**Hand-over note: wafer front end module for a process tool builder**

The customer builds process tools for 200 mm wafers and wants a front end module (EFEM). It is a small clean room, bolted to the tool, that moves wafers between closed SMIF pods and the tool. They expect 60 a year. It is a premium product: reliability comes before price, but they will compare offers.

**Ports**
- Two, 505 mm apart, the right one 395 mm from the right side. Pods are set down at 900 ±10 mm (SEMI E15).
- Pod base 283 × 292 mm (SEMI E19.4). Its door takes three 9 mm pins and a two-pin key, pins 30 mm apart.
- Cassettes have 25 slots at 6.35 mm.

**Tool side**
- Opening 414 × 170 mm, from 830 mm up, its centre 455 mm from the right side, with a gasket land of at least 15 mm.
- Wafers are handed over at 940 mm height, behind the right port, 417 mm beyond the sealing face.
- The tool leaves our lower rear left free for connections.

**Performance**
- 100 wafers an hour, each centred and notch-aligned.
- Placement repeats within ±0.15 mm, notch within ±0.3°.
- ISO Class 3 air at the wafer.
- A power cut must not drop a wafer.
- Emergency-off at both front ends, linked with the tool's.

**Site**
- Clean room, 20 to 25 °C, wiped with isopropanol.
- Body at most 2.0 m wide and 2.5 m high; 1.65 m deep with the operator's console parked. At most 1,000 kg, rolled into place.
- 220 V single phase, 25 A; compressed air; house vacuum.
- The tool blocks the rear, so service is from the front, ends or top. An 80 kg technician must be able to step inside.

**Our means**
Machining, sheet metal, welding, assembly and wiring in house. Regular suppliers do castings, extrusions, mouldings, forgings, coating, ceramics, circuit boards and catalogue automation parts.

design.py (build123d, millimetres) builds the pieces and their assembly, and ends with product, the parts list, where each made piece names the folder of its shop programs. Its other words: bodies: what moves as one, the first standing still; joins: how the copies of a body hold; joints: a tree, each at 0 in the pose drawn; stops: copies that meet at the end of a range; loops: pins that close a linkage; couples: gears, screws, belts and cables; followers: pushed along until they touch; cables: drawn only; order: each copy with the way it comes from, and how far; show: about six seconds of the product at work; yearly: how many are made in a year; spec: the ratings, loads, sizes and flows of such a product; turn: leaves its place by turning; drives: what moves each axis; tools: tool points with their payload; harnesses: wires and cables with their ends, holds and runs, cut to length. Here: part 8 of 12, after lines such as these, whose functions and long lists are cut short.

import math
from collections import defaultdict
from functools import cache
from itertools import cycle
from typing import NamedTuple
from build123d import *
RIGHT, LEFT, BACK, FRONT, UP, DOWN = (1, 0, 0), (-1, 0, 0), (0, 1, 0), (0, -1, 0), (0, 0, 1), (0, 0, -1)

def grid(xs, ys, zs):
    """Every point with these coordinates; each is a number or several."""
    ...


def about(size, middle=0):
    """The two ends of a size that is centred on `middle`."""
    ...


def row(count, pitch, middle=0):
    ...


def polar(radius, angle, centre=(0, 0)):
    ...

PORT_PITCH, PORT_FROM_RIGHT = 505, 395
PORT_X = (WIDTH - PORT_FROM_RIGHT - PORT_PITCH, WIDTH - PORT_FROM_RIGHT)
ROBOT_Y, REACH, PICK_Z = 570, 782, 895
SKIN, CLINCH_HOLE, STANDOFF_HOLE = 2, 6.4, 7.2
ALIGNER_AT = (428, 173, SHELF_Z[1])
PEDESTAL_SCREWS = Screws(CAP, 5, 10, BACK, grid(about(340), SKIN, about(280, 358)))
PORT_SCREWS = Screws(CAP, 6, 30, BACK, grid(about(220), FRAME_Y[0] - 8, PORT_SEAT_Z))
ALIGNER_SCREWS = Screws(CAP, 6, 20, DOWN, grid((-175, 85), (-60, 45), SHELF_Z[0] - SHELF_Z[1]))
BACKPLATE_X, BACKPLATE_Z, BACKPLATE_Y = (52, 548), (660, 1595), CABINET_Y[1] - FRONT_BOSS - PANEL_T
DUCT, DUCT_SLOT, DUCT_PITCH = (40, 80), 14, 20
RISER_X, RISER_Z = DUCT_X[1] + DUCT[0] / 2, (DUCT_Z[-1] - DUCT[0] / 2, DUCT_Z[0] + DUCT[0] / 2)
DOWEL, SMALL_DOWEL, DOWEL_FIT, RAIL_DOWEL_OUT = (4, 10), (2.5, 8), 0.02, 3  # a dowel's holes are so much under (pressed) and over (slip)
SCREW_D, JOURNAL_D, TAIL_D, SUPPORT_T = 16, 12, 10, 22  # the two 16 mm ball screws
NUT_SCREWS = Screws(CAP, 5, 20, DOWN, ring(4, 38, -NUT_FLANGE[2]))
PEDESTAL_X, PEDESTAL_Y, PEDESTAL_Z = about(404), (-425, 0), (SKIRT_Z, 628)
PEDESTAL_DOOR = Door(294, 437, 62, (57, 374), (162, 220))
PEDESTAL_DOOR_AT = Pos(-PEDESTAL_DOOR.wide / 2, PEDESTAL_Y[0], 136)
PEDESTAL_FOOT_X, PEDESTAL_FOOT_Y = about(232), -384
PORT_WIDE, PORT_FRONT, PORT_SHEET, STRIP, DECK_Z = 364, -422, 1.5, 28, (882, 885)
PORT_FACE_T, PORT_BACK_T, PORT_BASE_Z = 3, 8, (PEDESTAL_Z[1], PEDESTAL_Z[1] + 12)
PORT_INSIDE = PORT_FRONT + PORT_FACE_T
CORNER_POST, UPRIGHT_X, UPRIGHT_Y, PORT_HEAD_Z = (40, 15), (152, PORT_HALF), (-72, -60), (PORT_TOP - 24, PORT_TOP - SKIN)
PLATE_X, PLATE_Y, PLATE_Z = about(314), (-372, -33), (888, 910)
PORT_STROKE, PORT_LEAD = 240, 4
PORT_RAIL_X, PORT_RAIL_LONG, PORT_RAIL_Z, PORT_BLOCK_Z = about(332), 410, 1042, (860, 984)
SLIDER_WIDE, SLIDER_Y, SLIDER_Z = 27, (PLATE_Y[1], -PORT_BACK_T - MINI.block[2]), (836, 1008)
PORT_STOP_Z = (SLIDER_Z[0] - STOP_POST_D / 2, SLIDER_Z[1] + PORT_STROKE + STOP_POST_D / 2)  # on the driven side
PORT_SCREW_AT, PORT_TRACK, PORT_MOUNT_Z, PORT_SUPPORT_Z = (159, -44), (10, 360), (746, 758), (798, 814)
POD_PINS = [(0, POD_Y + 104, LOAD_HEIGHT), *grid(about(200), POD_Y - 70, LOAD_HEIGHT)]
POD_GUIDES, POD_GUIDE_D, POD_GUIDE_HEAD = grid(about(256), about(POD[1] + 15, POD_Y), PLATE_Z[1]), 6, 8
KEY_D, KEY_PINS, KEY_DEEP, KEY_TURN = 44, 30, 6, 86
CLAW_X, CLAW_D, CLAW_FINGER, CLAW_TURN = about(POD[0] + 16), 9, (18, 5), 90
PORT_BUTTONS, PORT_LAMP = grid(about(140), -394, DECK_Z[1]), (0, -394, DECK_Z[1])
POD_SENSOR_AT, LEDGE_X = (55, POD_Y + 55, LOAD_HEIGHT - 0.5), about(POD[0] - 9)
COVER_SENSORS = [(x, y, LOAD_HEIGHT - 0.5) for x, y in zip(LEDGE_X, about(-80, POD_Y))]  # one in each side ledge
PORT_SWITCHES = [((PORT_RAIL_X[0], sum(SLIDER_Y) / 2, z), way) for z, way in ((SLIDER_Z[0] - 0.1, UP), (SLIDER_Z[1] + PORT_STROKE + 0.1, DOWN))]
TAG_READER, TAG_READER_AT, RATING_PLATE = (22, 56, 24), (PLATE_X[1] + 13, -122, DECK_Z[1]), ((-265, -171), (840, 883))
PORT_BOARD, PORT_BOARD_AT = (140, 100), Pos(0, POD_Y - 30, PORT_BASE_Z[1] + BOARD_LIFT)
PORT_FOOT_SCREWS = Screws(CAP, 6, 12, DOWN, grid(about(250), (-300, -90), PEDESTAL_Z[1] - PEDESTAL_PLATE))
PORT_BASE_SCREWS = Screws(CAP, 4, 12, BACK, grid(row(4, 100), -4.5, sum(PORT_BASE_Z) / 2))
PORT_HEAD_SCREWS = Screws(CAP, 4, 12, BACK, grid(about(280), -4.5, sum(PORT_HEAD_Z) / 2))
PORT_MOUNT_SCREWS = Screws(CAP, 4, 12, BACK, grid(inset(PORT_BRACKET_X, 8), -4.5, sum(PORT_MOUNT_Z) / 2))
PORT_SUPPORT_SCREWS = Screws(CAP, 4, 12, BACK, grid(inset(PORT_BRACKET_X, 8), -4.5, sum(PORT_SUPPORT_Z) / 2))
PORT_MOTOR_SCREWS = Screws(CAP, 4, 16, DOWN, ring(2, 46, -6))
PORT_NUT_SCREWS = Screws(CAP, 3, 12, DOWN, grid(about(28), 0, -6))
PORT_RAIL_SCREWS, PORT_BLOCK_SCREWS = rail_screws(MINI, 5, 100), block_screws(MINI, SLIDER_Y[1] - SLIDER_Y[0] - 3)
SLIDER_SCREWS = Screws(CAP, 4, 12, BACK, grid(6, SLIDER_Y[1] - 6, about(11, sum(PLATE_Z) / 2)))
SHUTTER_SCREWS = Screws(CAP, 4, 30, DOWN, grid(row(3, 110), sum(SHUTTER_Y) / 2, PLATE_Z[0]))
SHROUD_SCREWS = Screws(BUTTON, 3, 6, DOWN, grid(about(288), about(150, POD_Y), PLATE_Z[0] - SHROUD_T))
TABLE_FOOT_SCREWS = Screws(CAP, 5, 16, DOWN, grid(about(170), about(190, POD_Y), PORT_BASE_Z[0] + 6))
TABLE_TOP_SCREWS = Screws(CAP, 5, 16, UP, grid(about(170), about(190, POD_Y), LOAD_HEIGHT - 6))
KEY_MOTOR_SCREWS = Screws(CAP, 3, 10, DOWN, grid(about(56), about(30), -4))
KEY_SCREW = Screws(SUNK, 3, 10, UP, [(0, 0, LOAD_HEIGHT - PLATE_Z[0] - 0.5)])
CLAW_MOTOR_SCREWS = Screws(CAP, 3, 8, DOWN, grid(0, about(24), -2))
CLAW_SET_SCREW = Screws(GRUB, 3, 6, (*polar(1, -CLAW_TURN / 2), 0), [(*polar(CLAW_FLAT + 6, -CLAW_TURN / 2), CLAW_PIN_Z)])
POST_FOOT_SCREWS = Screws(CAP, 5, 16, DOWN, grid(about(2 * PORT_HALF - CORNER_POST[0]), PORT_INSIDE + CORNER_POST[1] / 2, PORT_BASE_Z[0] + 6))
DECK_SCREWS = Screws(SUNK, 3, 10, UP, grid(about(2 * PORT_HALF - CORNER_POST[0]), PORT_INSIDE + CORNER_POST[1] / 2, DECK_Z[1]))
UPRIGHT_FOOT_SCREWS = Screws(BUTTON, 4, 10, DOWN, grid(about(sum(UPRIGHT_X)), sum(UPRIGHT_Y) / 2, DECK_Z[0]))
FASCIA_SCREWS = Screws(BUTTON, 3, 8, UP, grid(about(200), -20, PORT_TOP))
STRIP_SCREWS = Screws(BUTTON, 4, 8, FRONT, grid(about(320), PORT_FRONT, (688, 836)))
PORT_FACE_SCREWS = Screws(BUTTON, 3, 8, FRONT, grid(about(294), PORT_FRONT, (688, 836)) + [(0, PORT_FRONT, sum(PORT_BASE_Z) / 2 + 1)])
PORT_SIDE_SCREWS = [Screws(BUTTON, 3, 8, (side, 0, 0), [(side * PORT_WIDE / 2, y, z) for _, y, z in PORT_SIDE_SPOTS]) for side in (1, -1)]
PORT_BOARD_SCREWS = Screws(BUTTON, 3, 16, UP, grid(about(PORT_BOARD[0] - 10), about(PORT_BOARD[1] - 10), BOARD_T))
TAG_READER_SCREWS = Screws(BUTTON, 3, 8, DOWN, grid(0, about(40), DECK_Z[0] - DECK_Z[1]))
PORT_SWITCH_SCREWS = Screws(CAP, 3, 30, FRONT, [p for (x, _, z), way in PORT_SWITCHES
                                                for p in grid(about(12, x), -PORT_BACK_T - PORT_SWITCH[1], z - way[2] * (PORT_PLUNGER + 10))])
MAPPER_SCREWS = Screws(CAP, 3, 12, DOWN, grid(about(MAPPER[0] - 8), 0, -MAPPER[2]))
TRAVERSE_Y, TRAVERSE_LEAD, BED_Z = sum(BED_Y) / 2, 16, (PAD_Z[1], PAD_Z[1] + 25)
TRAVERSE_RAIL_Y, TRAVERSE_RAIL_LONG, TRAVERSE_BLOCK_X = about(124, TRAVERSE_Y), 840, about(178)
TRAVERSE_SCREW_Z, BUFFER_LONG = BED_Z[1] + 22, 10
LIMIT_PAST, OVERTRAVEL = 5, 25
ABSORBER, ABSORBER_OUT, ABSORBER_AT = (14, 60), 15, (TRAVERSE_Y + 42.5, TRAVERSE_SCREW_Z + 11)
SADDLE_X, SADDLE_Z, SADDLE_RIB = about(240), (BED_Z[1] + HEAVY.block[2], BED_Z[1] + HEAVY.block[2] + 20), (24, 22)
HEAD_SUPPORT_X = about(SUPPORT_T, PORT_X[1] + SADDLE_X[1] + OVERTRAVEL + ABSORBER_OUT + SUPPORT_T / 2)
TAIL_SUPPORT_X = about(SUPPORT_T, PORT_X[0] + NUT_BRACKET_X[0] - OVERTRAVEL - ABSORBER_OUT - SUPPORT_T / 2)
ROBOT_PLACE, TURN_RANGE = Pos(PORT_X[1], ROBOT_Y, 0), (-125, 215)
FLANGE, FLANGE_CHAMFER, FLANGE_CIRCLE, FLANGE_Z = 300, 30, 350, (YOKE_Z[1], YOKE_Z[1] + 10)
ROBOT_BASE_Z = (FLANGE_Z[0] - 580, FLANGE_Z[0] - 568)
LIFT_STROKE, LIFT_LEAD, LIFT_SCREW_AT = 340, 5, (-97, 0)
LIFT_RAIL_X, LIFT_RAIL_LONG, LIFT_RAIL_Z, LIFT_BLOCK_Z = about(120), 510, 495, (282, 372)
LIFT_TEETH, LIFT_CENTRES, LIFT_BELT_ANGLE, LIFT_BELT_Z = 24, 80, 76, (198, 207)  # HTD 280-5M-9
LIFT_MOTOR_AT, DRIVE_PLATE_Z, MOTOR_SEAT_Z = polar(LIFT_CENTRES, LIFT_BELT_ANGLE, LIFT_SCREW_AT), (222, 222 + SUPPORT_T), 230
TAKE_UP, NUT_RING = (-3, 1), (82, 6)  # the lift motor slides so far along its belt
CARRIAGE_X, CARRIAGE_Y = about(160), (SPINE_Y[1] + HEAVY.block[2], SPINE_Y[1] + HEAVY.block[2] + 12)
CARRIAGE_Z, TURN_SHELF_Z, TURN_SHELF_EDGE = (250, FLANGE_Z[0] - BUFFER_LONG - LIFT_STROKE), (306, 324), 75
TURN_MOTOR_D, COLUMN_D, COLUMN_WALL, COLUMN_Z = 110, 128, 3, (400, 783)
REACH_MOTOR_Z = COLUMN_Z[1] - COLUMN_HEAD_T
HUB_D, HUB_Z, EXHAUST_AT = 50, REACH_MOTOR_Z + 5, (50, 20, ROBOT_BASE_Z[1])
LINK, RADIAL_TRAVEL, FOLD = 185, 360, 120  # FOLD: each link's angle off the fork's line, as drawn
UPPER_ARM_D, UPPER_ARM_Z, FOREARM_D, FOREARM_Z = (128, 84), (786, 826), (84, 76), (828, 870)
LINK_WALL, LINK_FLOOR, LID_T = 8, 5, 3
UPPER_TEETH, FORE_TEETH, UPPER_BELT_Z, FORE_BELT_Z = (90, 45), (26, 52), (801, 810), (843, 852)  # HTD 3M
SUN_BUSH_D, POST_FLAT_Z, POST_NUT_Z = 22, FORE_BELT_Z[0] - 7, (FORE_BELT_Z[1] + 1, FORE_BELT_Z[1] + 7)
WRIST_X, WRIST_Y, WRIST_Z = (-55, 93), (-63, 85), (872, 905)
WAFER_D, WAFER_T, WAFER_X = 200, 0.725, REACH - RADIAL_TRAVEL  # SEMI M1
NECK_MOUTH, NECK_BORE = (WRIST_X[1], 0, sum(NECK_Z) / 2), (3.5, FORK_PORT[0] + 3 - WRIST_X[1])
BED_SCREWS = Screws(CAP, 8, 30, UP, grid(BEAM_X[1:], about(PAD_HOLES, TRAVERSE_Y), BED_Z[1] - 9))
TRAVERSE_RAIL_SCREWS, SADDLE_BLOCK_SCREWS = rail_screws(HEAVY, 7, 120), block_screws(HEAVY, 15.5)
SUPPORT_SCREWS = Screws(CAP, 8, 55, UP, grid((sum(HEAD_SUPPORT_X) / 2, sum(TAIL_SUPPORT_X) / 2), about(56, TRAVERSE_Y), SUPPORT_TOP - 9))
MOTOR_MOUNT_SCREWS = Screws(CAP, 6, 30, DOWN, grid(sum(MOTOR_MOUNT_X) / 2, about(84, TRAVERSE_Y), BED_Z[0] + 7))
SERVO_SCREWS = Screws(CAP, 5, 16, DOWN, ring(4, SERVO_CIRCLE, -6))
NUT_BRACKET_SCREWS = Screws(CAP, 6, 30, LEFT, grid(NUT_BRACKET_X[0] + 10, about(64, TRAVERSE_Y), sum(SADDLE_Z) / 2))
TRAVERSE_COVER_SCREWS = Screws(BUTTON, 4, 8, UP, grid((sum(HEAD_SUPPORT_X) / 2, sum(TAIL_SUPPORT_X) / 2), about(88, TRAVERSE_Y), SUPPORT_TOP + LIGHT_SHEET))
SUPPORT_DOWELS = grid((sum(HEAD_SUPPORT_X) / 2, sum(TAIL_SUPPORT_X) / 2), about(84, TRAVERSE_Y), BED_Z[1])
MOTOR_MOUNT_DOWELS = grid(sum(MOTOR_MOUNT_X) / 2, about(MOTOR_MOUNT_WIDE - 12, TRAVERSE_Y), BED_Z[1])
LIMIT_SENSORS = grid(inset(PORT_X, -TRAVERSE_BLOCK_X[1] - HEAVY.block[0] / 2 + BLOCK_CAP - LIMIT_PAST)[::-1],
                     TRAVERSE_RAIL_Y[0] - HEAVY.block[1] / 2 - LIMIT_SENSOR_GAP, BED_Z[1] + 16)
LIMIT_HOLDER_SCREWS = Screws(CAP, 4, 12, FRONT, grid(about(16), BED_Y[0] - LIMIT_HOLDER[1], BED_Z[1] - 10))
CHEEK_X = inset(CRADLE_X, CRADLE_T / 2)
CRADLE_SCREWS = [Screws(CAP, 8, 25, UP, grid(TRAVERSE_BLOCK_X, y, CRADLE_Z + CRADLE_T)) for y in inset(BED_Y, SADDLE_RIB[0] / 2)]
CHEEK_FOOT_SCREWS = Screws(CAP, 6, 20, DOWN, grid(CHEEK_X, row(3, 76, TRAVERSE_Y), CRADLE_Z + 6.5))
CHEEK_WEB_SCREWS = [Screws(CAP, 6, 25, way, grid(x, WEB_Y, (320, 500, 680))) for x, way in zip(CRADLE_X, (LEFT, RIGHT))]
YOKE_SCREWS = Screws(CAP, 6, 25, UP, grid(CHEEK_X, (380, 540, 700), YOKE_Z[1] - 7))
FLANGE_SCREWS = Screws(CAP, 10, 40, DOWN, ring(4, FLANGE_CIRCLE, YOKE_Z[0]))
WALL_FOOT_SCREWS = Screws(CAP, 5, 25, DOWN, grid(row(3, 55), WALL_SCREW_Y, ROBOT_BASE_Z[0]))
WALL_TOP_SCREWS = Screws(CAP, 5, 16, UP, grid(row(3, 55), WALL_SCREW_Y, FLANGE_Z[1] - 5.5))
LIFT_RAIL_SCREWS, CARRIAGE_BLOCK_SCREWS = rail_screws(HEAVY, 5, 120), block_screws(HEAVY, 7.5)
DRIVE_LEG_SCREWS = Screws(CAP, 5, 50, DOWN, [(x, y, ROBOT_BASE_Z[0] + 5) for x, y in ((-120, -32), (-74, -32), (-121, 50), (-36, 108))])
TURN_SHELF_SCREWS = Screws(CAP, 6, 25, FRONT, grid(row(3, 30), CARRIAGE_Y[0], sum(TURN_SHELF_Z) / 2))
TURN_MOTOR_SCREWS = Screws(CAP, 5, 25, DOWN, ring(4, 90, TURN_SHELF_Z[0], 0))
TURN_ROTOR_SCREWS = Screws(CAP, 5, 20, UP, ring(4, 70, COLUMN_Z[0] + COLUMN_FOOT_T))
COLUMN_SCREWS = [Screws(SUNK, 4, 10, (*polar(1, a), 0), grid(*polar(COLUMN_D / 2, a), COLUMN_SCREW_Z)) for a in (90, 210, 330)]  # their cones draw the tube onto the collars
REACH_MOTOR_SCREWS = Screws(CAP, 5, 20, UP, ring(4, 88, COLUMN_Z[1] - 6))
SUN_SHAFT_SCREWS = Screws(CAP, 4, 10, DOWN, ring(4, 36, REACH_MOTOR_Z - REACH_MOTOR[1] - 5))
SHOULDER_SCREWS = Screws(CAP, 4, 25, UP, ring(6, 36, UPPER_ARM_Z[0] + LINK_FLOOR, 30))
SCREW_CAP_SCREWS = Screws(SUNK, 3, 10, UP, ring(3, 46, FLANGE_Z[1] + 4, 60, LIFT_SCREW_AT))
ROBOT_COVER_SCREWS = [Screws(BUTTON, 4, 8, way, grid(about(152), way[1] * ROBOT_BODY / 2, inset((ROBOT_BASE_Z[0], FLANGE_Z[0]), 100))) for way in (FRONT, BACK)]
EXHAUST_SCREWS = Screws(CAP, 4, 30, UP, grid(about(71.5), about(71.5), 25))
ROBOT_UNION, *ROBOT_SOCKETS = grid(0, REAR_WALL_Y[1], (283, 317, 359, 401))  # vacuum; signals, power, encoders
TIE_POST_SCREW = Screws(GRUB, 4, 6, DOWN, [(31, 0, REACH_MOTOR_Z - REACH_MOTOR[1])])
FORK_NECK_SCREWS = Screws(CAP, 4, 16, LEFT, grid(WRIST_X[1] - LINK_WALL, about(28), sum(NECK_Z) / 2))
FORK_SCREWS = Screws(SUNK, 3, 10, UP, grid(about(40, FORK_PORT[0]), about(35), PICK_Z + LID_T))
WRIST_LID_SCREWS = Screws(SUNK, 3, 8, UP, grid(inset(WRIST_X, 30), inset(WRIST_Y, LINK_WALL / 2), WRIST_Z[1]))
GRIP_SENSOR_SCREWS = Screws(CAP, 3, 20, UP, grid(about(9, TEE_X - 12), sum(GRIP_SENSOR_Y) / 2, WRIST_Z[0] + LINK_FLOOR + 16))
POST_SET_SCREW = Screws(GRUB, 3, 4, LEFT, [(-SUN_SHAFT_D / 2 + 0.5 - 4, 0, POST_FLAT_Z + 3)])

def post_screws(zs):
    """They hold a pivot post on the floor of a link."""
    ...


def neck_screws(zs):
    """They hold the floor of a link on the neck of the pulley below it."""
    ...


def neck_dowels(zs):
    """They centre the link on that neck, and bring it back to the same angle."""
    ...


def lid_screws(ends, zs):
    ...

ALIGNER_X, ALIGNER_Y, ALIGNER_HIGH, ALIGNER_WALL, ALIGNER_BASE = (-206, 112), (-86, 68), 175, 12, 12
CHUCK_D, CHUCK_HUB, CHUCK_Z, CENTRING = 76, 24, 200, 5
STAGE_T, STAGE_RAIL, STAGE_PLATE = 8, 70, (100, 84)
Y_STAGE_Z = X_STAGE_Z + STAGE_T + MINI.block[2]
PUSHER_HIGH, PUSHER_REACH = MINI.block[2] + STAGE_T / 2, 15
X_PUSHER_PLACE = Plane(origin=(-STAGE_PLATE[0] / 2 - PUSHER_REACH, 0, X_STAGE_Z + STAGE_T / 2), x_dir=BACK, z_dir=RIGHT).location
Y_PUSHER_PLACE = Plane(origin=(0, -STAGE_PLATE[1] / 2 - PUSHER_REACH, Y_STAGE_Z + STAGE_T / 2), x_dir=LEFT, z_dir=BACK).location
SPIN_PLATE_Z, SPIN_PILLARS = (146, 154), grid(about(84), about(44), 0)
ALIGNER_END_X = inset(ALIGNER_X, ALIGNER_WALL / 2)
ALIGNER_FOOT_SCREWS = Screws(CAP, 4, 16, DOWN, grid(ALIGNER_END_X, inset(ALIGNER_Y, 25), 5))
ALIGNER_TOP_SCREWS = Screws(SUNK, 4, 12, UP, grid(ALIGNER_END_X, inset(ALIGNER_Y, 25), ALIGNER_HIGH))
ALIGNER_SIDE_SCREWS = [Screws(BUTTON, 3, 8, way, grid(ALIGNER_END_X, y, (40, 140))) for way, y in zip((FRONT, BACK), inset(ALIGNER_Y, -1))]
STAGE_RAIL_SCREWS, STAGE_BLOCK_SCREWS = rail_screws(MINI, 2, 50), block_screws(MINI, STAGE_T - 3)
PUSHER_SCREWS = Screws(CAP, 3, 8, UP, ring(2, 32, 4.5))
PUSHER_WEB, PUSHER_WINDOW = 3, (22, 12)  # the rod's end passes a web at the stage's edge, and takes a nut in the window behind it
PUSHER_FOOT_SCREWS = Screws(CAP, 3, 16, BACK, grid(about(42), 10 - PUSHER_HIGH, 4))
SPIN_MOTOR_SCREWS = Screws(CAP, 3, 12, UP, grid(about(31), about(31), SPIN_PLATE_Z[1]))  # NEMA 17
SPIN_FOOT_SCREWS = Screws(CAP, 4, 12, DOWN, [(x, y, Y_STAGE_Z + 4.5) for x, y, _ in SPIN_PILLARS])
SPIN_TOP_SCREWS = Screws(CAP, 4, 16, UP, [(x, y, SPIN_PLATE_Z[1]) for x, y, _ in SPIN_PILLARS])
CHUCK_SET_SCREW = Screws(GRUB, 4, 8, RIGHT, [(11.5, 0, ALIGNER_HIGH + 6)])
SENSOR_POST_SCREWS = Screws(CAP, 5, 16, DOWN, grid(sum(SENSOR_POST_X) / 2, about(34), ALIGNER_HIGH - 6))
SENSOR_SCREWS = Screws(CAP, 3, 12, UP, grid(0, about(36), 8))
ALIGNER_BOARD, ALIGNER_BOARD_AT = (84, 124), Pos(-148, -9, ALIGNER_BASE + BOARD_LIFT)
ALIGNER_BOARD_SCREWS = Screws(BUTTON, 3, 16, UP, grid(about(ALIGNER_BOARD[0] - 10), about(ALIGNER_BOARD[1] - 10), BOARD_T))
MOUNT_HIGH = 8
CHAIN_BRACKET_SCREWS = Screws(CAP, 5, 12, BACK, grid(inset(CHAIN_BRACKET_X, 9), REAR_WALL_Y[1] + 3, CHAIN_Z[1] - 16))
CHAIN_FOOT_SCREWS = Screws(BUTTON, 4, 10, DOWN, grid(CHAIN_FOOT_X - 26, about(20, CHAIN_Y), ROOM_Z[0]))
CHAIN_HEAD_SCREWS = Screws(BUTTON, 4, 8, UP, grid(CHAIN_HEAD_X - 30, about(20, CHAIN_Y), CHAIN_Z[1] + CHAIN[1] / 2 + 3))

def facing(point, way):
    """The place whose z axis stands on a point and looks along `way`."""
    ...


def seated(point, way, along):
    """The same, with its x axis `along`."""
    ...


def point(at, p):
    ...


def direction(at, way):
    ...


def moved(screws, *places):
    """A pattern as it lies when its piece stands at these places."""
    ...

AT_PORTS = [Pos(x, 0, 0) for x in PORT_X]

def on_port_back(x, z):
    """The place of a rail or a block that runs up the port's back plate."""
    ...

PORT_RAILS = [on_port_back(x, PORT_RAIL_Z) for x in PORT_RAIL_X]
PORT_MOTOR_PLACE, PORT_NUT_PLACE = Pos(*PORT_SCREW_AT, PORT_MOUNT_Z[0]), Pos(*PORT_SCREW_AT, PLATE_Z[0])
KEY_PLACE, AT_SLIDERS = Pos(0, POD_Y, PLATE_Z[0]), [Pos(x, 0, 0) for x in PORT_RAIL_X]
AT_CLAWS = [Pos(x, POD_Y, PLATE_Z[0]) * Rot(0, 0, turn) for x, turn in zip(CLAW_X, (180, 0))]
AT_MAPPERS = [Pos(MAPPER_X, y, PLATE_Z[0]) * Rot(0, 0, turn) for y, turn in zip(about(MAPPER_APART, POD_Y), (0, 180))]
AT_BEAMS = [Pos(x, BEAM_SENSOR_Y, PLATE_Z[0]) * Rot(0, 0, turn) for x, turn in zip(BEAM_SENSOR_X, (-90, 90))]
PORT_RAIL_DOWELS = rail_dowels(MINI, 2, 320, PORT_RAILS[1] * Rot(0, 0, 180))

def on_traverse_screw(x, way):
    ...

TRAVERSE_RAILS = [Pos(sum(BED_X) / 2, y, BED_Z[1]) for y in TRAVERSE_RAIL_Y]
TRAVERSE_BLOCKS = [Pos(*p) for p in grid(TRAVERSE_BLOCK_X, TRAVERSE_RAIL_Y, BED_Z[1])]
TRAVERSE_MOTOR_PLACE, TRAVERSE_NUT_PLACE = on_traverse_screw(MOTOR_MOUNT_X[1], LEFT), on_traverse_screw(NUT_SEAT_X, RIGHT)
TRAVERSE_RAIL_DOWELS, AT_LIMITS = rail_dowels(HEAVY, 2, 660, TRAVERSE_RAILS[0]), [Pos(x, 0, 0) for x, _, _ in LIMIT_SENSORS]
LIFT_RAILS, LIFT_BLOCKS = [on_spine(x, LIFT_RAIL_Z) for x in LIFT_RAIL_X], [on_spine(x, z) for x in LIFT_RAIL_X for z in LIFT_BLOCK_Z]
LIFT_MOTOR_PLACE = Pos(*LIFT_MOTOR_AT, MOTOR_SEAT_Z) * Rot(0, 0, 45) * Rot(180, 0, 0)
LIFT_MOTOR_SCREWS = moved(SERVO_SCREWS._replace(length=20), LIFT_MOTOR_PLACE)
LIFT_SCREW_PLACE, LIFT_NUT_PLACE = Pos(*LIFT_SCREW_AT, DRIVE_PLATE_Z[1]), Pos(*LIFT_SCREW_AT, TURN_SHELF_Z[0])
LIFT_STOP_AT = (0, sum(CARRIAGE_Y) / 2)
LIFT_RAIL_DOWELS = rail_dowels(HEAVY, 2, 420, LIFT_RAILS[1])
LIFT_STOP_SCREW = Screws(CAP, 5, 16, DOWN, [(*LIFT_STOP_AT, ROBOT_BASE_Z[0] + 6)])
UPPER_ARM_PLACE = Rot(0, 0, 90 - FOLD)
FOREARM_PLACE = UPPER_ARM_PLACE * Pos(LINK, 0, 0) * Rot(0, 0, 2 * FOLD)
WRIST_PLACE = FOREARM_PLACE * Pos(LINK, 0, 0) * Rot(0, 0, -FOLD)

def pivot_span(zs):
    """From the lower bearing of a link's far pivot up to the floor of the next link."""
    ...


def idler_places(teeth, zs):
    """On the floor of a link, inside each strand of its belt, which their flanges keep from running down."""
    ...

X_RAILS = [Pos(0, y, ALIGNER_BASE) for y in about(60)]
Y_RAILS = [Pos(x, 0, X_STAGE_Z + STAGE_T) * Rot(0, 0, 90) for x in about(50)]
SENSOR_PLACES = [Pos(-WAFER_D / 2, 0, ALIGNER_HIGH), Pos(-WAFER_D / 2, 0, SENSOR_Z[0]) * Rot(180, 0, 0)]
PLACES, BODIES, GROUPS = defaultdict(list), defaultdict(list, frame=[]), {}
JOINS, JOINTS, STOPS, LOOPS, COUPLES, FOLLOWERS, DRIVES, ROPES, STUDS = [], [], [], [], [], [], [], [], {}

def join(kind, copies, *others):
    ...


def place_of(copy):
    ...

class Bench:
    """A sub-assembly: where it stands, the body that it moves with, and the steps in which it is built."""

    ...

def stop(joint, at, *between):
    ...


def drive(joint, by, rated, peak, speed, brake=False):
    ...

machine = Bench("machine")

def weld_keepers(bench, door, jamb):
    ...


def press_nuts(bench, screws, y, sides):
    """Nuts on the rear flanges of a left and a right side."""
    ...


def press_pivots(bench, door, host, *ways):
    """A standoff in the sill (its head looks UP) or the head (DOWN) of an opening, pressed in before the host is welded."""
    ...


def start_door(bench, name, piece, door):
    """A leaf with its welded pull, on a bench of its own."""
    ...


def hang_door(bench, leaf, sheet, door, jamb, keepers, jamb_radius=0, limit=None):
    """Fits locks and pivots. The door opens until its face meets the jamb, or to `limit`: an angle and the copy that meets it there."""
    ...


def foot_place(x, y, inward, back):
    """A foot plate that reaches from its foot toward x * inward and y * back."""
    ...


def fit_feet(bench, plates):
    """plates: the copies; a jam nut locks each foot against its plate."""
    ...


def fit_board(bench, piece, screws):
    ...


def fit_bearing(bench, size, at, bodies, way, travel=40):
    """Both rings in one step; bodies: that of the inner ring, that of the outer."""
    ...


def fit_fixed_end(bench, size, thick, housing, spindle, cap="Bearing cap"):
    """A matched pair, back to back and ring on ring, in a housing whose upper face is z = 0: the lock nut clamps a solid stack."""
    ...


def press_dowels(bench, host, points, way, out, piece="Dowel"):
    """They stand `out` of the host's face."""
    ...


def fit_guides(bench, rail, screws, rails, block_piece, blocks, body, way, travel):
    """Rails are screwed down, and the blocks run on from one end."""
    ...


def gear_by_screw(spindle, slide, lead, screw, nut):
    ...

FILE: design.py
def build_port(site, side):
    port = site.aside(f"{side} port")
    lift, spindle, key = f"{side} port lift", f"{side} port screw", f"{side} latch key"
    back = port.put("Port back")
    press_dowels(port, back, PORT_RAIL_DOWELS, FRONT, RAIL_DOWEL_OUT)
    anchor = mount(port, back, (-45, -PORT_BACK_T, 830), FRONT, UP, 5)
    blocks = [on_port_back(x, z) for x in PORT_RAIL_X for z in PORT_BLOCK_Z]
    fit_guides(port, "Port rail", PORT_RAIL_SCREWS, PORT_RAILS, "Mini block", blocks, lift, UP, 600)
    low = port.put("Stop post", facing((PORT_RAIL_X[1], -PORT_BACK_T, PORT_STOP_Z[0]), FRONT), FRONT)

    port.joint(lift, "slide", (PORT_RAIL_X[1], SLIDER_Y[1], PLATE_Z[1]), UP, (0, PORT_STROKE))
    plate = port.aside(f"{side} port plate", body=lift)
    seat = plate.put("Port plate")
    sliders = plate.puts("Port slider", AT_SLIDERS, BACK)
    plate.put("Port shutter")
    plate.puts("Protrusion sensor", AT_BEAMS, DOWN)
    join("glue", plate.puts("Cover sensor", [Pos(*p) for p in COVER_SENSORS], DOWN), seat)  # retaining compound
    join("press", plate.puts("Pod guide", [Pos(*p) for p in POD_GUIDES]), seat)
    plate.puts("Mapping sensor", AT_MAPPERS, DOWN)
    plate.screw(moved(SLIDER_SCREWS, *AT_SLIDERS), SHUTTER_SCREWS, moved(MAPPER_SCREWS, *AT_MAPPERS, *AT_BEAMS))
    for k, at in enumerate(AT_CLAWS):
        claw = f"{side} hold-down {k + 1}"
        claw_motor = plate.unit(["Claw motor", ("Claw motor shaft", claw)], at, DOWN)
        plate.on(at, claw).put("Hold-down")
        pin = plate.on(at, claw).screw(CLAW_SET_SCREW, travel=20)
        plate.on(at).joint(claw, "hinge", (0, 0, 0), UP, (0, CLAW_TURN))
        for angle in (0, CLAW_TURN):
            stop(claw, angle, *pin, seat)
        drive(claw, claw_motor, 0.1, 0.3, 180)
    plate.screw(moved(CLAW_MOTOR_SCREWS, *AT_CLAWS))
    port.take(plate, FRONT)
    for x in PORT_RAIL_X:
        port.on(body=lift).screw(moved(PORT_BLOCK_SCREWS, *(on_port_back(x, z) for z in PORT_BLOCK_Z)), travel=20, then=[(math.copysign(80, x), 0, 0)])
    high = port.put("Stop post", facing((PORT_RAIL_X[1], -PORT_BACK_T, PORT_STOP_Z[1]), FRONT), FRONT)
    port.puts("Port switch", [seated(spot, way, (way[2], 0, 0)) for spot, way in PORT_SWITCHES], FRONT)
    port.screw(PORT_SWITCH_SCREWS)
    stop(lift, 0, sliders[1], low)
    stop(lift, PORT_STROKE, sliders[1], high)

    unit = port.aside(f"{side} port drive")
    support, axis = unit.put("Port screw support"), unit.on(Pos(*PORT_SCREW_AT, PORT_SUPPORT_Z[1]))
    rings = fit_fixed_end(axis, "708", PORT_SUPPORT_Z[1] - PORT_SUPPORT_Z[0], support, spindle, "Port bearing cap")
    screw, nut = unit.step([axis.copy("Port screw", body=spindle), unit.copy("Port nut", PORT_NUT_PLACE, lift)])
    join("press", rings, screw)
    unit.on(body=spindle).put("Lock nut M8", Pos(*PORT_SCREW_AT, PORT_SUPPORT_Z[0]), DOWN)
    hubs = unit.on(body=spindle).put("Port coupling", PORT_MOTOR_PLACE * Pos(0, 0, 15), DOWN)
    port.take(unit, path=[(0, 0, -330), (0, -400, 0)])
    port.screw(PORT_SUPPORT_SCREWS)
    port.on(body=lift).screw(moved(PORT_NUT_SCREWS, PORT_NUT_PLACE), travel=40)
    port.put("Port motor mount", way=DOWN)
    port.screw(PORT_MOUNT_SCREWS)
    motor = port.unit(["Port motor", ("Port motor shaft", spindle)], PORT_MOTOR_PLACE, DOWN)
    join("clamp", hubs, screw, motor[1])
    port.screw(moved(PORT_MOTOR_SCREWS, PORT_MOTOR_PLACE), travel=130)
    shroud = port.aside(f"{side} shroud", body=lift)
    join("weld", shroud.put("Port shroud"), shroud.put("Port left shroud", way=LEFT))  # TIG, ground flush
    port.take(shroud, DOWN)
    port.on(body=lift).screw(SHROUD_SCREWS)

    door = port.aside(f"{side} port door")
    table = door.put("Port door")
    join("press", door.puts("Pod pin", [Pos(*p) for p in POD_PINS]), table)
    key_motor = door.unit(["Key motor", ("Key motor shaft", key)], KEY_PLACE, DOWN)
    door.screw(moved(KEY_MOTOR_SCREWS, KEY_PLACE))
    door.on(body=key).put("Latch key", KEY_PLACE)
    door.on(KEY_PLACE, key).screw(KEY_SCREW)
    door.put("Pod sensor", Pos(*POD_SENSOR_AT), DOWN)
    base = port.aside(f"{side} port base")
    base.put("Port base")
    fit_board(base.on(PORT_BOARD_AT), "Port board", PORT_BOARD_SCREWS)
    base.puts("Port pillar", [Pos(x, y, PORT_BASE_Z[1]) for x, y, _ in TABLE_FOOT_SCREWS.points])
    base.screw(TABLE_FOOT_SCREWS)
    base.take(door)
    base.screw(TABLE_TOP_SCREWS)
    port.take(base, DOWN, 300)
    port.screw(PORT_BASE_SCREWS)
    wire_port_switches(port, side)

    def handed(y):
        return [Pos(), Pos(0, 2 * y, 0) * Rot(0, 0, 180)]

    head = port.aside(f"{side} port head")
    head.put("Port head")
    head.put("Port fascia", way=FRONT)
    head.screw(FASCIA_SCREWS)
    port.take(head, UP, 260)
    port.puts("Port corner post", handed(PORT_INSIDE + CORNER_POST[1] / 2), FRONT)
    port.screw(PORT_HEAD_SCREWS, POST_FOOT_SCREWS)
    deck = port.aside(f"{side} port deck")
    sheet = deck.put("Port deck")
    join("clamp", deck.puts("Port button", [Pos(*p) for p in (*PORT_BUTTONS, PORT_LAMP)]), sheet)
    port.take(deck, FRONT, 380)
    port.put("Port upright", way=RIGHT)
    port.put("Port left upright", way=LEFT)
    port.screw(DECK_SCREWS)
    for spot in UPRIGHT_FOOT_SCREWS.points:
        port.screw(UPRIGHT_FOOT_SCREWS._replace(points=[spot]), then=[(math.copysign(40, spot[0]), 0, 0)])
    port.put("Tag reader", Pos(*TAG_READER_AT))
    port.screw(moved(TAG_READER_SCREWS, Pos(*TAG_READER_AT)), then=[(40, 0, 0)])
    wire_port(port, side, anchor)
    port.put("Port face", way=FRONT)
    port.puts("Port strip", handed(PORT_FRONT + PORT_FACE_T / 2), FRONT)
    right = port.put("Port side", way=RIGHT)
    port.put("Port side", Pos(PORT_SHEET - PORT_WIDE, 0, 0), LEFT)
    port.screw(PORT_FACE_SCREWS, STRIP_SCREWS, *PORT_SIDE_SCREWS)
    join("glue", port.put("Rating plate", way=RIGHT), right)

    axis.joint(spindle, "hinge", (0, 0, 0), UP)
    gear_by_screw(spindle, lift, PORT_LEAD, screw, nut)
    drive(lift, motor, 225, 675, 60, brake=True)
    port.on(KEY_PLACE).joint(key, "hinge", (0, 0, 0), UP, (0, KEY_TURN))
    drive(key, key_motor, 1.2, 2.5, 120)
    return port


def fit_port(side, at):
    """Pedestal and port are joined on the floor, rolled up, raised on the feet to the pins of the seats and bolted from the chamber."""
    pedestal = machine.aside(f"{side} pedestal", at)
    front = pedestal.put("Pedestal front")
    opening = pedestal.on(PEDESTAL_DOOR_AT)
    press_pivots(opening, PEDESTAL_DOOR, front, UP, DOWN)
    keepers = weld_keepers(opening, PEDESTAL_DOOR, front)
    bottom, top = pedestal.put("Pedestal bottom", way=BACK), pedestal.put("Pedestal top", way=BACK)
    join("weld", front, bottom, top)
    sides = pedestal.puts("Pedestal side", [Pos(0, 0, sum(PEDESTAL_Z)) * Rot(0, 180, 0), Pos()], BACK, 420)
    join("weld", sides, front, bottom, top)
    press_nuts(pedestal, PEDESTAL_SCREWS, -SKIN, sides)
    plates = pedestal.puts("Foot plate", [foot_place(x, PEDESTAL_FOOT_Y, inward, 1) for x, inward in zip(PEDESTAL_FOOT_X, (1, -1))], DOWN)
    join("weld", plates, bottom)
    fit_feet(pedestal, plates)
    leaf, sheet = start_door(opening, f"{side} pedestal door", "Pedestal door", PEDESTAL_DOOR)
    join("glue", leaf.put("Sight pane", way=BACK), sheet)
    hang_door(opening, leaf, sheet, PEDESTAL_DOOR, front, keepers)
    pedestal.take(build_port(pedestal, side))
    pedestal.screw(PORT_FOOT_SCREWS)
    machine.take(pedestal, FRONT, 400)
    machine.on(at).screw(PEDESTAL_SCREWS, PORT_SCREWS, travel=160)


def fit_traverse():
    axis = machine.aside("traverse axis")
    carriage, spindle = axis.on(AT_PORTS[1], "traverse"), "traverse screw"
    bed = axis.put("Traverse bed")
    press_dowels(axis, bed, TRAVERSE_RAIL_DOWELS, UP, RAIL_DOWEL_OUT)
    fit_guides(axis, "Traverse rail", TRAVERSE_RAIL_SCREWS, TRAVERSE_RAILS, "Guide block", [AT_PORTS[1] * at for at in TRAVERSE_BLOCKS], "traverse", RIGHT, 400)
    press_dowels(axis, bed, SUPPORT_DOWELS + MOTOR_MOUNT_DOWELS, UP, DOWEL[0])
    carriage.put("Saddle")
    carriage.put("Nut bracket", way=LEFT)
    carriage.screw(moved(SADDLE_BLOCK_SCREWS, *TRAVERSE_BLOCKS), NUT_BRACKET_SCREWS, travel=50)
    head_face = on_traverse_screw(HEAD_SUPPORT_X[0], LEFT)
    head = axis.on(head_face)
    ends = [axis.aside("head support"), axis.aside("tail support")]
    support, tail = ends[0].put("Head support"), ends[1].put("Tail support")
    buffers = [end.put("Shock absorber", facing((x, *ABSORBER_AT), inward), outward)
               for end, x, inward, outward in zip(ends, (HEAD_SUPPORT_X[0], TAIL_SUPPORT_X[1]), (LEFT, RIGHT), (RIGHT, LEFT))]
    rings = fit_fixed_end(ends[0].on(head_face), "7001", SUPPORT_T, support, spindle)
    axis.take(ends[0])
    screw, nut = axis.step([head.copy("Traverse screw", body=spindle), carriage.copy("Traverse nut", TRAVERSE_NUT_PLACE)], LEFT, 450)
    carriage.screw(moved(NUT_SCREWS, TRAVERSE_NUT_PLACE))
    axis.take(ends[1], path=[(0, 0, DOWEL[0] + 0.5), (-80, 0, 0)])
    inner, _ = fit_bearing(axis, "6000", on_traverse_screw(TAIL_SUPPORT_X[1], LEFT), (spindle, None), LEFT)  # its outer ring floats
    join("press", [*rings, inner], screw)
    axis.screw(SUPPORT_SCREWS)
    head.on(body=spindle).put("Lock nut M12", Pos(0, 0, -SUPPORT_T), DOWN)
    hubs = axis.on(body=spindle).put("Traverse coupling", TRAVERSE_MOTOR_PLACE * Pos(0, 0, 14), RIGHT)
    axis.put("Traverse motor mount")
    motor = axis.unit(["Traverse motor", ("Traverse motor shaft", spindle)], TRAVERSE_MOTOR_PLACE, RIGHT)
    join("clamp", hubs, screw, motor[1])
    axis.screw(MOTOR_MOUNT_SCREWS, moved(SERVO_SCREWS, TRAVERSE_MOTOR_PLACE))
    axis.put("Traverse cover")
    axis.screw(TRAVERSE_COVER_SCREWS)
    axis.puts("Limit holder", AT_LIMITS, FRONT)
    axis.screw(moved(LIMIT_HOLDER_SCREWS, *AT_LIMITS))
    axis.puts("Limit sensor", [facing(p, BACK) for p in LIMIT_SENSORS], FRONT)
    machine.take(axis, UP, 100)
    machine.screw(BED_SCREWS)

    cradle = carriage.aside("cradle")
    cradle.put("Cradle web")
    cradle.put("Cradle cheek", way=RIGHT)
    cradle.put("Cradle cheek", Pos(CHEEK_X[0] - CHEEK_X[1], 0, 0), LEFT)
    cradle.put("Cradle foot", way=DOWN)
    cradle.put("Cradle yoke")
    cradle.screw(*CHEEK_WEB_SCREWS, CHEEK_FOOT_SCREWS, YOKE_SCREWS)
    machine.take(cradle)
    machine.on(AT_PORTS[1], "traverse").screw(*CRADLE_SCREWS)

    machine.joint("traverse", "slide", (PORT_X[1], TRAVERSE_RAIL_Y[1], SADDLE_Z[0]), LEFT, (-OVERTRAVEL, PORT_PITCH + OVERTRAVEL))
    head.joint(spindle, "hinge", (0, 0, 0), UP)
    gear_by_screw(spindle, "traverse", TRAVERSE_LEAD, screw, nut)
    stop("traverse", -OVERTRAVEL, "Saddle-1", buffers[0])
    stop("traverse", PORT_PITCH + OVERTRAVEL, "Nut bracket-1", buffers[1])
    drive("traverse", motor, 450, 1350, 800)


def build_column(shelf):
    """The turning column with the reach motor in its head."""
    column = shelf.aside("column", body="turn")
    column.put("Column head")
    actuator = column.step([column.copy("Reach motor"), column.copy("Reach output", UPPER_ARM_PLACE, "reach")], DOWN)
    column.put("Sun shaft", way=DOWN, travel=120)
    column.screw(REACH_MOTOR_SCREWS, SUN_SHAFT_SCREWS)
    column.put("Tie post", facing(TIE_POST_SCREW.points[0], DOWN), DOWN)
    column.put("Column", way=DOWN, travel=160)
    return column, actuator


def fit_pivot(link, post, pulley, zs, next_place, next_body, ratio):
    """A post on a link's floor, and the pulley that turns on it and carries the next link."""
    far, (seat, neck) = link.on(Pos(LINK, 0, 0)), pivot_span(zs)
    shaft = far.put(post)
    far.screw(post_screws(zs))
    wheel = Bench(pulley.lower(), next_place, next_body)
    rim = wheel.put(pulley)
    lower = fit_bearing(wheel, "6802", Pos(0, 0, seat), (link.body, None), DOWN, 15)
    wheel.on(body=link.body).put(f"{next_body.capitalize()} spacer")
    upper = fit_bearing(wheel, "6802", facing((0, 0, neck), DOWN), (link.body, None), UP, 15)
    for inner, outer in (lower, upper):
        join("press", inner, shaft)
        join("press", outer, rim)
    press_dowels(wheel, rim, neck_dowels([neck]), UP, 3, "Small dowel")
    link.take(wheel)
    far.joint(next_body, "hinge", (0, 0, (seat + neck) / 2), UP, sorted(ratio * a for a in REACH_RANGE))
    return rim


def fit_belt(link, piece, idlers):
    for at in idlers:
        link.unit(["Idler stud", "Idler roller"], at)
    return link.put(piece, in_place="wound")  # an endless belt, pushed over the pulleys and sprung in between the idler's flanges


ARM_LINKS = ((UPPER_ARM_PLACE, "Upper arm-1", UPPER_ARM_Z), (FOREARM_PLACE, "Forearm-1", FOREARM_Z), (WRIST_PLACE, "Wrist housing-1", WRIST_Z))
ARM_TIES = []


def fit_arm(robot):
    """Belts of 2:1 and 1:2 keep the fork on a straight line through the column's axis."""
    upper = robot.aside("upper arm", UPPER_ARM_PLACE, "reach")
    fore = robot.aside("forearm", FOREARM_PLACE, "elbow")
    hand = robot.aside("hand", WRIST_PLACE, "wrist")
    upper.put("Upper arm")
    elbow = fit_pivot(upper, "Elbow post", "Elbow pulley", UPPER_ARM_Z, fore.at, "elbow", -2)
    fore.put("Forearm")
    wrist = fit_pivot(fore, "Wrist post", "Wrist pulley", FOREARM_Z, hand.at, "wrist", 1)
    fore.put("Lock nut M12", facing((LINK, 0, WRIST_Z[0]), DOWN))
    hand.put("Wrist housing")
    hand.put("Fork neck", way=RIGHT)
    hand.put("Vacuum fitting", seated(NECK_MOUTH, LEFT, FRONT), LEFT, 25)
    hand.put("Grip sensor")
    join("glue", hand.put("Fork backing"), hand.put("Fork"))
    hand.put("Fork clamp")
    hand.screw(FORK_NECK_SCREWS, GRIP_SENSOR_SCREWS, FORK_SCREWS)
    for bench, (at, host, zs), (far, angle) in zip((upper, fore, hand), ARM_LINKS, ((115, 0), (115, 0), (68, 52))):
        hold = mount(bench, host, (*polar(far, angle), zs[0] + LINK_FLOOR), UP, (*polar(1, angle), 0), 3)
        ARM_TIES.append(tie(hold["tie"], point(at, hold["at"]), direction(at, hold["along"])))

    link = robot.on(UPPER_ARM_PLACE, "reach")
    link.put("Shoulder hub")
    link.take(upper)
    link.screw(SHOULDER_SCREWS)
    sun = link.on(body="turn").put("Sun pulley")
    join("clamp", link.on(body="turn").put("Locking bush"), sun, "Sun shaft-1")
    ARM_TIES[0]["after"] = loop = fit_belt(link, "Upper belt", idler_places(UPPER_TEETH, UPPER_ARM_Z))
    COUPLES.append({"follows": "elbow", "drive": "reach", "ratio": -UPPER_TEETH[0] / UPPER_TEETH[1], "between": [elbow, sun], "belt": loop})
    link.put("Upper arm lid")
    link.screw(lid_screws(UPPER_ARM_D, UPPER_ARM_Z))
    link.take(fore)
    robot.on(FOREARM_PLACE, "elbow").screw(neck_screws(FOREARM_Z))
    fixed = link.put("Post pulley", Pos(LINK, 0, 0))
    link.on(Pos(LINK, 0, 0)).screw(POST_SET_SCREW, travel=12, then=[(0, 0, 40)])
    link.put("Post nut", Pos(LINK, 0, POST_NUT_Z[0]))
    link = robot.on(FOREARM_PLACE, "elbow")
    ARM_TIES[1]["after"] = loop = fit_belt(link, "Forearm belt", idler_places(FORE_TEETH, FOREARM_Z))
    COUPLES.append({"follows": "wrist", "drive": "elbow", "ratio": -FORE_TEETH[0] / FORE_TEETH[1], "between": [wrist, fixed], "belt": loop})
    link.put("Forearm lid")
    link.screw(lid_screws(FOREARM_D, FOREARM_Z))
    link = robot.on(WRIST_PLACE, "wrist")
    link.take(hand)
    link.screw(neck_screws(WRIST_Z))
    wire_robot(robot)
    link.put("Wrist lid")
    link.screw(WRIST_LID_SCREWS)


def reach_angle(radius):
    """The reach joint's value at which the wafer's centre lies so far from the column."""
    return round(FOLD - math.degrees(math.acos((radius - WAFER_X) / (2 * LINK))), 2)


REACH_RANGE = reach_angle(WAFER_X - RADIAL_TRAVEL), reach_angle(REACH)

def fit_robot():
    robot, spindle = machine.aside("robot", ROBOT_PLACE, "traverse"), "lift screw"
    robot.joint("lift", "slide", (LIFT_RAIL_X[1], CARRIAGE_Y[0], TURN_SHELF_Z[1]), UP, (0, LIFT_STROKE))
    press_dowels(robot, robot.put("Robot spine"), LIFT_RAIL_DOWELS, BACK, RAIL_DOWEL_OUT)
    fit_guides(robot, "Lift rail", LIFT_RAIL_SCREWS, LIFT_RAILS, "Guide block", LIFT_BLOCKS, "lift", DOWN, 220)
    carriage = robot.aside("lift carriage", body="lift")
    slide = carriage.put("Lift carriage")
    carriage.put("Turn shelf", way=BACK)
    carriage.screw(TURN_SHELF_SCREWS)
    robot.take(carriage, BACK)
    shelf = robot.on(body="lift")
    shelf.screw(moved(CARRIAGE_BLOCK_SCREWS, *LIFT_BLOCKS))
    turn_motor = shelf.unit(["Turn motor", ("Turn rotor", "turn")])
    shelf.screw(TURN_MOTOR_SCREWS)
    turret = robot.on(body="turn")
    turret.put("Column foot")
    turret.screw(TURN_ROTOR_SCREWS)
    column, actuator = build_column(shelf)
    robot.take(column)
    turret.screw(*COLUMN_SCREWS)

    unit = robot.aside("lift drive")
    plate, head = unit.put("Drive plate"), unit.on(LIFT_SCREW_PLACE)
    rings = fit_fixed_end(head, "7001", SUPPORT_T, plate, spindle)
    screw, nut = unit.step([head.copy("Lift screw", body=spindle), unit.copy("Lift nut", LIFT_NUT_PLACE, "lift")])
    head.on(body=spindle).put("Lock nut M12", Pos(0, 0, -SUPPORT_T), DOWN)
    motor = unit.unit(["Lift motor", ("Lift motor shaft", "lift motor")], LIFT_MOTOR_PLACE)
    unit.put("Motor nut ring", Pos(*LIFT_MOTOR_AT, DRIVE_PLATE_Z[0] - NUT_RING[1]), DOWN)
    unit.screw(LIFT_MOTOR_SCREWS)
    driven = unit.on(body=spindle).put("Screw pulley", Pos(*LIFT_SCREW_AT, 0), DOWN)
    driver = unit.on(body="lift motor").put("Motor pulley", Pos(*LIFT_MOTOR_AT, 0), DOWN)
    join("clamp", driven, screw)
    join("clamp", driver, motor[1])
    loop = unit.put("Lift belt", Pos(*LIFT_SCREW_AT, 0) * Rot(0, 0, LIFT_BELT_ANGLE), in_place="wound")  # endless, looped on with the motor slid in
    robot.take(unit, DOWN, 480)
    shelf.screw(moved(NUT_SCREWS, LIFT_NUT_PLACE))
    robot.puts("Drive leg", [Pos(x, y, ROBOT_BASE_Z[1]) for x, y, _ in DRIVE_LEG_SCREWS.points], DOWN)
    base = robot.aside("robot base")
    base.put("Robot base")
    base.put("Exhaust fan", Pos(*EXHAUST_AT))
    base.put("Lift stop", Pos(*LIFT_STOP_AT, ROBOT_BASE_Z[1]))
    base.screw(moved(EXHAUST_SCREWS, Pos(*EXHAUST_AT)), LIFT_STOP_SCREW)
    low = base.put("Buffer", Pos(*LIFT_STOP_AT, CARRIAGE_Z[0] - BUFFER_LONG))
    robot.take(base, DOWN)
    robot.screw(DRIVE_LEG_SCREWS)
    rear = robot.aside("robot rear wall")
    wall = rear.put("Robot rear wall")
    join("clamp", rear.puts("Robot socket", [facing(p, BACK) for p in ROBOT_SOCKETS[::2]], BACK), wall)
    join("clamp", rear.put("Power socket", facing(ROBOT_SOCKETS[1], BACK), BACK), wall)
    join("clamp", rear.put("Reducing union", facing(ROBOT_UNION, BACK), BACK), wall)
    robot.take(rear, BACK)
    robot.screw(WALL_FOOT_SCREWS)
    top = robot.aside("robot flange")
    flange = top.put("Robot flange")
    high = top.put("Buffer", facing((*LIFT_STOP_AT, FLANGE_Z[0]), DOWN), DOWN)
    robot.take(top, UP, 90)
    inner, _ = fit_bearing(robot, "6000", Pos(*LIFT_SCREW_AT, FLANGE_Z[0]), (spindle, None), UP)  # its outer ring floats
    join("press", [*rings, inner], screw)
    robot.put("Screw cap", Pos(*LIFT_SCREW_AT, FLANGE_Z[1]))
    robot.screw(WALL_TOP_SCREWS, SCREW_CAP_SCREWS)

    head.joint(spindle, "hinge", (0, 0, 0), UP)
    robot.joint("lift motor", "hinge", (*LIFT_MOTOR_AT, MOTOR_SEAT_Z), UP)
    shelf.joint("turn", "hinge", (0, 0, COLUMN_Z[0] - 30), UP, TURN_RANGE)
    turret.joint("reach", "hinge", (0, 0, REACH_MOTOR_Z - 10), UP, REACH_RANGE)
    gear_by_screw(spindle, "lift", LIFT_LEAD, screw, nut)
    COUPLES.append({"follows": "lift motor", "drive": spindle, "between": [driver, driven], "belt": loop})
    stop("lift", 0, slide, low)
    stop("lift", LIFT_STROKE, slide, high)
    drive("lift", motor, 690, 2070, 250, brake=True)
    drive("turn", turn_motor, 3.1, 9.3, 250)
    drive("reach", actuator, 4.7, 18, 120)
    fit_arm(robot)
    robot.put("Robot cover", way=RIGHT)
    robot.put("Robot cover", Rot(0, 0, 180), LEFT)
    robot.screw(*ROBOT_COVER_SCREWS)

    machine.take(robot, UP, 620)
    seat = machine.on(ROBOT_PLACE, "traverse")
    for spot in FLANGE_SCREWS.points:
        seat.screw(FLANGE_SCREWS._replace(points=[spot]), travel=500, then=[(math.copysign(150, spot[0]), 0, 0)])
    seat.puts("Flange nut", [Pos(x, y, FLANGE_Z[1]) for x, y, _ in FLANGE_SCREWS.points], path=[(0, 0, 12.3), (400, 0, 0)])
    machine.unit(["Energy chain", ("Chain end link", "traverse")])
    machine.screw(CHAIN_FOOT_SCREWS)
    seat.put("Chain bracket")
    seat.screw(CHAIN_BRACKET_SCREWS, moved(CHAIN_HEAD_SCREWS, ROBOT_PLACE.inverse()))
    join("rests", seat.on(WRIST_PLACE, "wrist").put("Wafer", Pos(WAFER_X, 0, PICK_Z)), "Fork-1")  # vacuum holds it as well


def fit_stage(bench, name, group, rails, pusher_at):
    """Two rails, a plate on their blocks, and the actuator whose rod slides through its edge and takes a nut."""
    way = direction(pusher_at, UP)
    fit_guides(bench, "Stage rail", STAGE_RAIL_SCREWS, rails, "Mini block", rails, name, way, 70)
    bench.take(group)
    bench.on(body=name).screw(moved(STAGE_BLOCK_SCREWS, *rails))
    pusher = bench.aside(f"{name} pusher", pusher_at)
    pusher.put("Pusher bracket")
    motor = pusher.unit(["Pusher", ("Pusher rod", name)], way=DOWN)
    pusher.screw(PUSHER_SCREWS)
    bench.take(pusher, path=[direction(pusher_at, (0, 0, -8)), (0, 0, 120)])
    bench.screw(moved(PUSHER_FOOT_SCREWS, pusher_at))
    bench.on(pusher_at, name).put("Pusher nut", Pos(0, 0, PUSHER_REACH + PUSHER_WEB), path=[(0, 0, 5), (0, 120, 0)])
    pusher.joint(name, "slide", (0, 0, -13), UP, about(2 * CENTRING))
    for end in about(2 * CENTRING):
        stop(name, end, motor[1], motor[0])
    drive(name, motor, 50, 70, 20)


def fit_aligner():
    aligner = machine.aside("aligner", Pos(*ALIGNER_AT))
    aligner.put("Aligner base")
    fit_board(aligner.on(ALIGNER_BOARD_AT), "Aligner board", ALIGNER_BOARD_SCREWS)
    lower, upper = aligner.aside("x stage", body="aligner x"), aligner.aside("y stage", body="aligner y")
    lower.put("X stage")
    upper.put("Y stage")
    upper.puts("Spin pillar", [Pos(x, y, Y_STAGE_Z + STAGE_T) for x, y, _ in SPIN_PILLARS])
    upper.screw(SPIN_FOOT_SCREWS)
    fit_stage(aligner, "aligner x", lower, X_RAILS, X_PUSHER_PLACE)
    fit_stage(aligner.on(body="aligner x"), "aligner y", upper, Y_RAILS, Y_PUSHER_PLACE)
    head = upper.aside("spin head")
    head.put("Spin plate")
    motor = head.unit(["Spin motor", ("Spin shaft", "aligner spin")], way=DOWN)
    head.screw(SPIN_MOTOR_SCREWS)
    aligner.take(head, UP, 100)
    aligner.on(body="aligner y").screw(SPIN_TOP_SCREWS)
    aligner.puts("Aligner end", [Pos(), Pos(ALIGNER_END_X[0] - ALIGNER_END_X[1], 0, 0)])
    top = aligner.aside("aligner top")
    top.put("Aligner top")
    top.put("Edge sensor", SENSOR_PLACES[0])
    top.screw(moved(SENSOR_SCREWS, SENSOR_PLACES[0]))
    arm = top.aside("sensor arm")
    arm.put("Sensor arm")
    arm.put("Edge sensor", SENSOR_PLACES[1], DOWN)
    arm.screw(moved(SENSOR_SCREWS, SENSOR_PLACES[1]))
    top.take(arm)
    top.screw(SENSOR_POST_SCREWS)
    aligner.take(top)
    wire_aligner(aligner)
    aligner.put("Aligner side", way=BACK)
    aligner.put("Aligner side", Pos(0, ALIGNER_Y[0] - ALIGNER_Y[1] - 1, 0), FRONT)
    aligner.screw(ALIGNER_FOOT_SCREWS, ALIGNER_TOP_SCREWS, *ALIGNER_SIDE_SCREWS)
    aligner.on(body="aligner spin").put("Chuck")
    aligner.on(body="aligner spin").screw(CHUCK_SET_SCREW)
    machine.take(aligner)
    machine.on(Pos(*ALIGNER_AT)).screw(ALIGNER_SCREWS, travel=100)
    head.joint("aligner spin", "hinge", (0, 0, SPIN_PLATE_Z[0] - 20), UP)
    drive("aligner spin", motor, 0.3, 0.4, 360)


# ---------------------------------------------------------------- Wiring and tubing
HARNESSES = []
HOSE_BORE, HOSE_BEND, BUS_CABLE = {2: 1.2, 4: 2.5, 6: 4, 8: 5}, 40, "4x0.75 screened twisted-pair cable"
PORT_BUNDLE = 10  # a port's supply cable and its guard cable, tied together
NET_COLOURS = {"PE": "green-yellow", "L": "brown", "N": "blue", "+24V": "red", "+24P": "red", "+24S": "orange", "+24F": "red", "+24I": "orange", "+5V": "red", "GND": "black"}
CORE_COLOURS = ("white", "green", "yellow", "grey", "pink", "violet", "orange")
DRIVE_STOP = "+24V GND QUICK_STOP STO1 STO2"
ROBOT_STOP = "STOP1 STOP2 ENABLE1 ENABLE2 SLIT_OPEN ARM_CLEAR TEACH_MODE ARM_IN1 ARM_IN2 LEFT_OPEN RIGHT_OPEN GND"
TOOL_LINK = "TEST1 TOOL1 TEST2 TOOL2 EMO_OUT1 EMO_OUT2 SLIT_OPEN ARM_CLEAR +24V GND"
LANES = cycle(grid(row(3, 11, RISER_X), row(7, 9, BACKPLATE_Y - DUCT[1] / 2), 0))


class End(NamedTuple):
    """`nets` are those of its pins, in turn; without them, the pins take the wires as they come."""

    name: str
    words: dict
    nets: str


def end(name, on, by, at, out, nets="", **words):
    return End(name, {"on": on, "by": by, "at": at, "out": out, **words}, nets)


def header(board, sockets, ref, **words):
    """The crimped wires are threaded first, and then pushed into the housing."""
    return End(ref, {"board": board, "ref": ref, "keyed": "label", "fitted_in_place": True, **words}, sockets[ref][2])


def earthed(name, out):
    """A ring terminal on the earth stud of this name."""
    at = place_of(STUDS[name])
    return end(name, STUDS[name], "ring M5", point(at, (0, 0, 4)), out, row=direction(at, UP))


def tie(on, at, along, **words):
    return {"tie": on, "at": at, "along": along, **words}


def gripped(by, at, along):
    return {"by": by, "at": at, "along": along}


def tape(on, at, along):
    return {"by": "tape", "on": on, "at": at, "along": along}


def breakout(at, along):
    return {"at": at, "along": along}


def off(spot, way, by):
    return tuple(Vector(spot) + Vector(way) * by)


def last(piece, back=0):
    return f"{piece}-{len(PLACES[piece]) - back}"


def mount(bench, host, spot, way, along, d, **words):
    """Bonds a tie mount on a face, and gives the hold of a bundle d thick."""
    join("glue", copy := bench.put("Tie mount", seated(spot, way, along), way, 20, **words), host)
    return tie(copy, off(spot, way, MOUNT_HIGH + d / 2), along)


def eased(corners, by):
    """Points that lead a loose run round the inner corners of a path."""
    points = []
    for before, corner, after in zip(corners, corners[1:], corners[2:]):
        back, on = ((Vector(p) - Vector(corner)).normalized() for p in (before, after))
        cut = min(by, *(0.45 * math.dist(corner, p) for p in (before, after)))
        points += [off(corner, back, cut), off(corner, back + on, 0.3 * cut), off(corner, on, cut)]
    return points
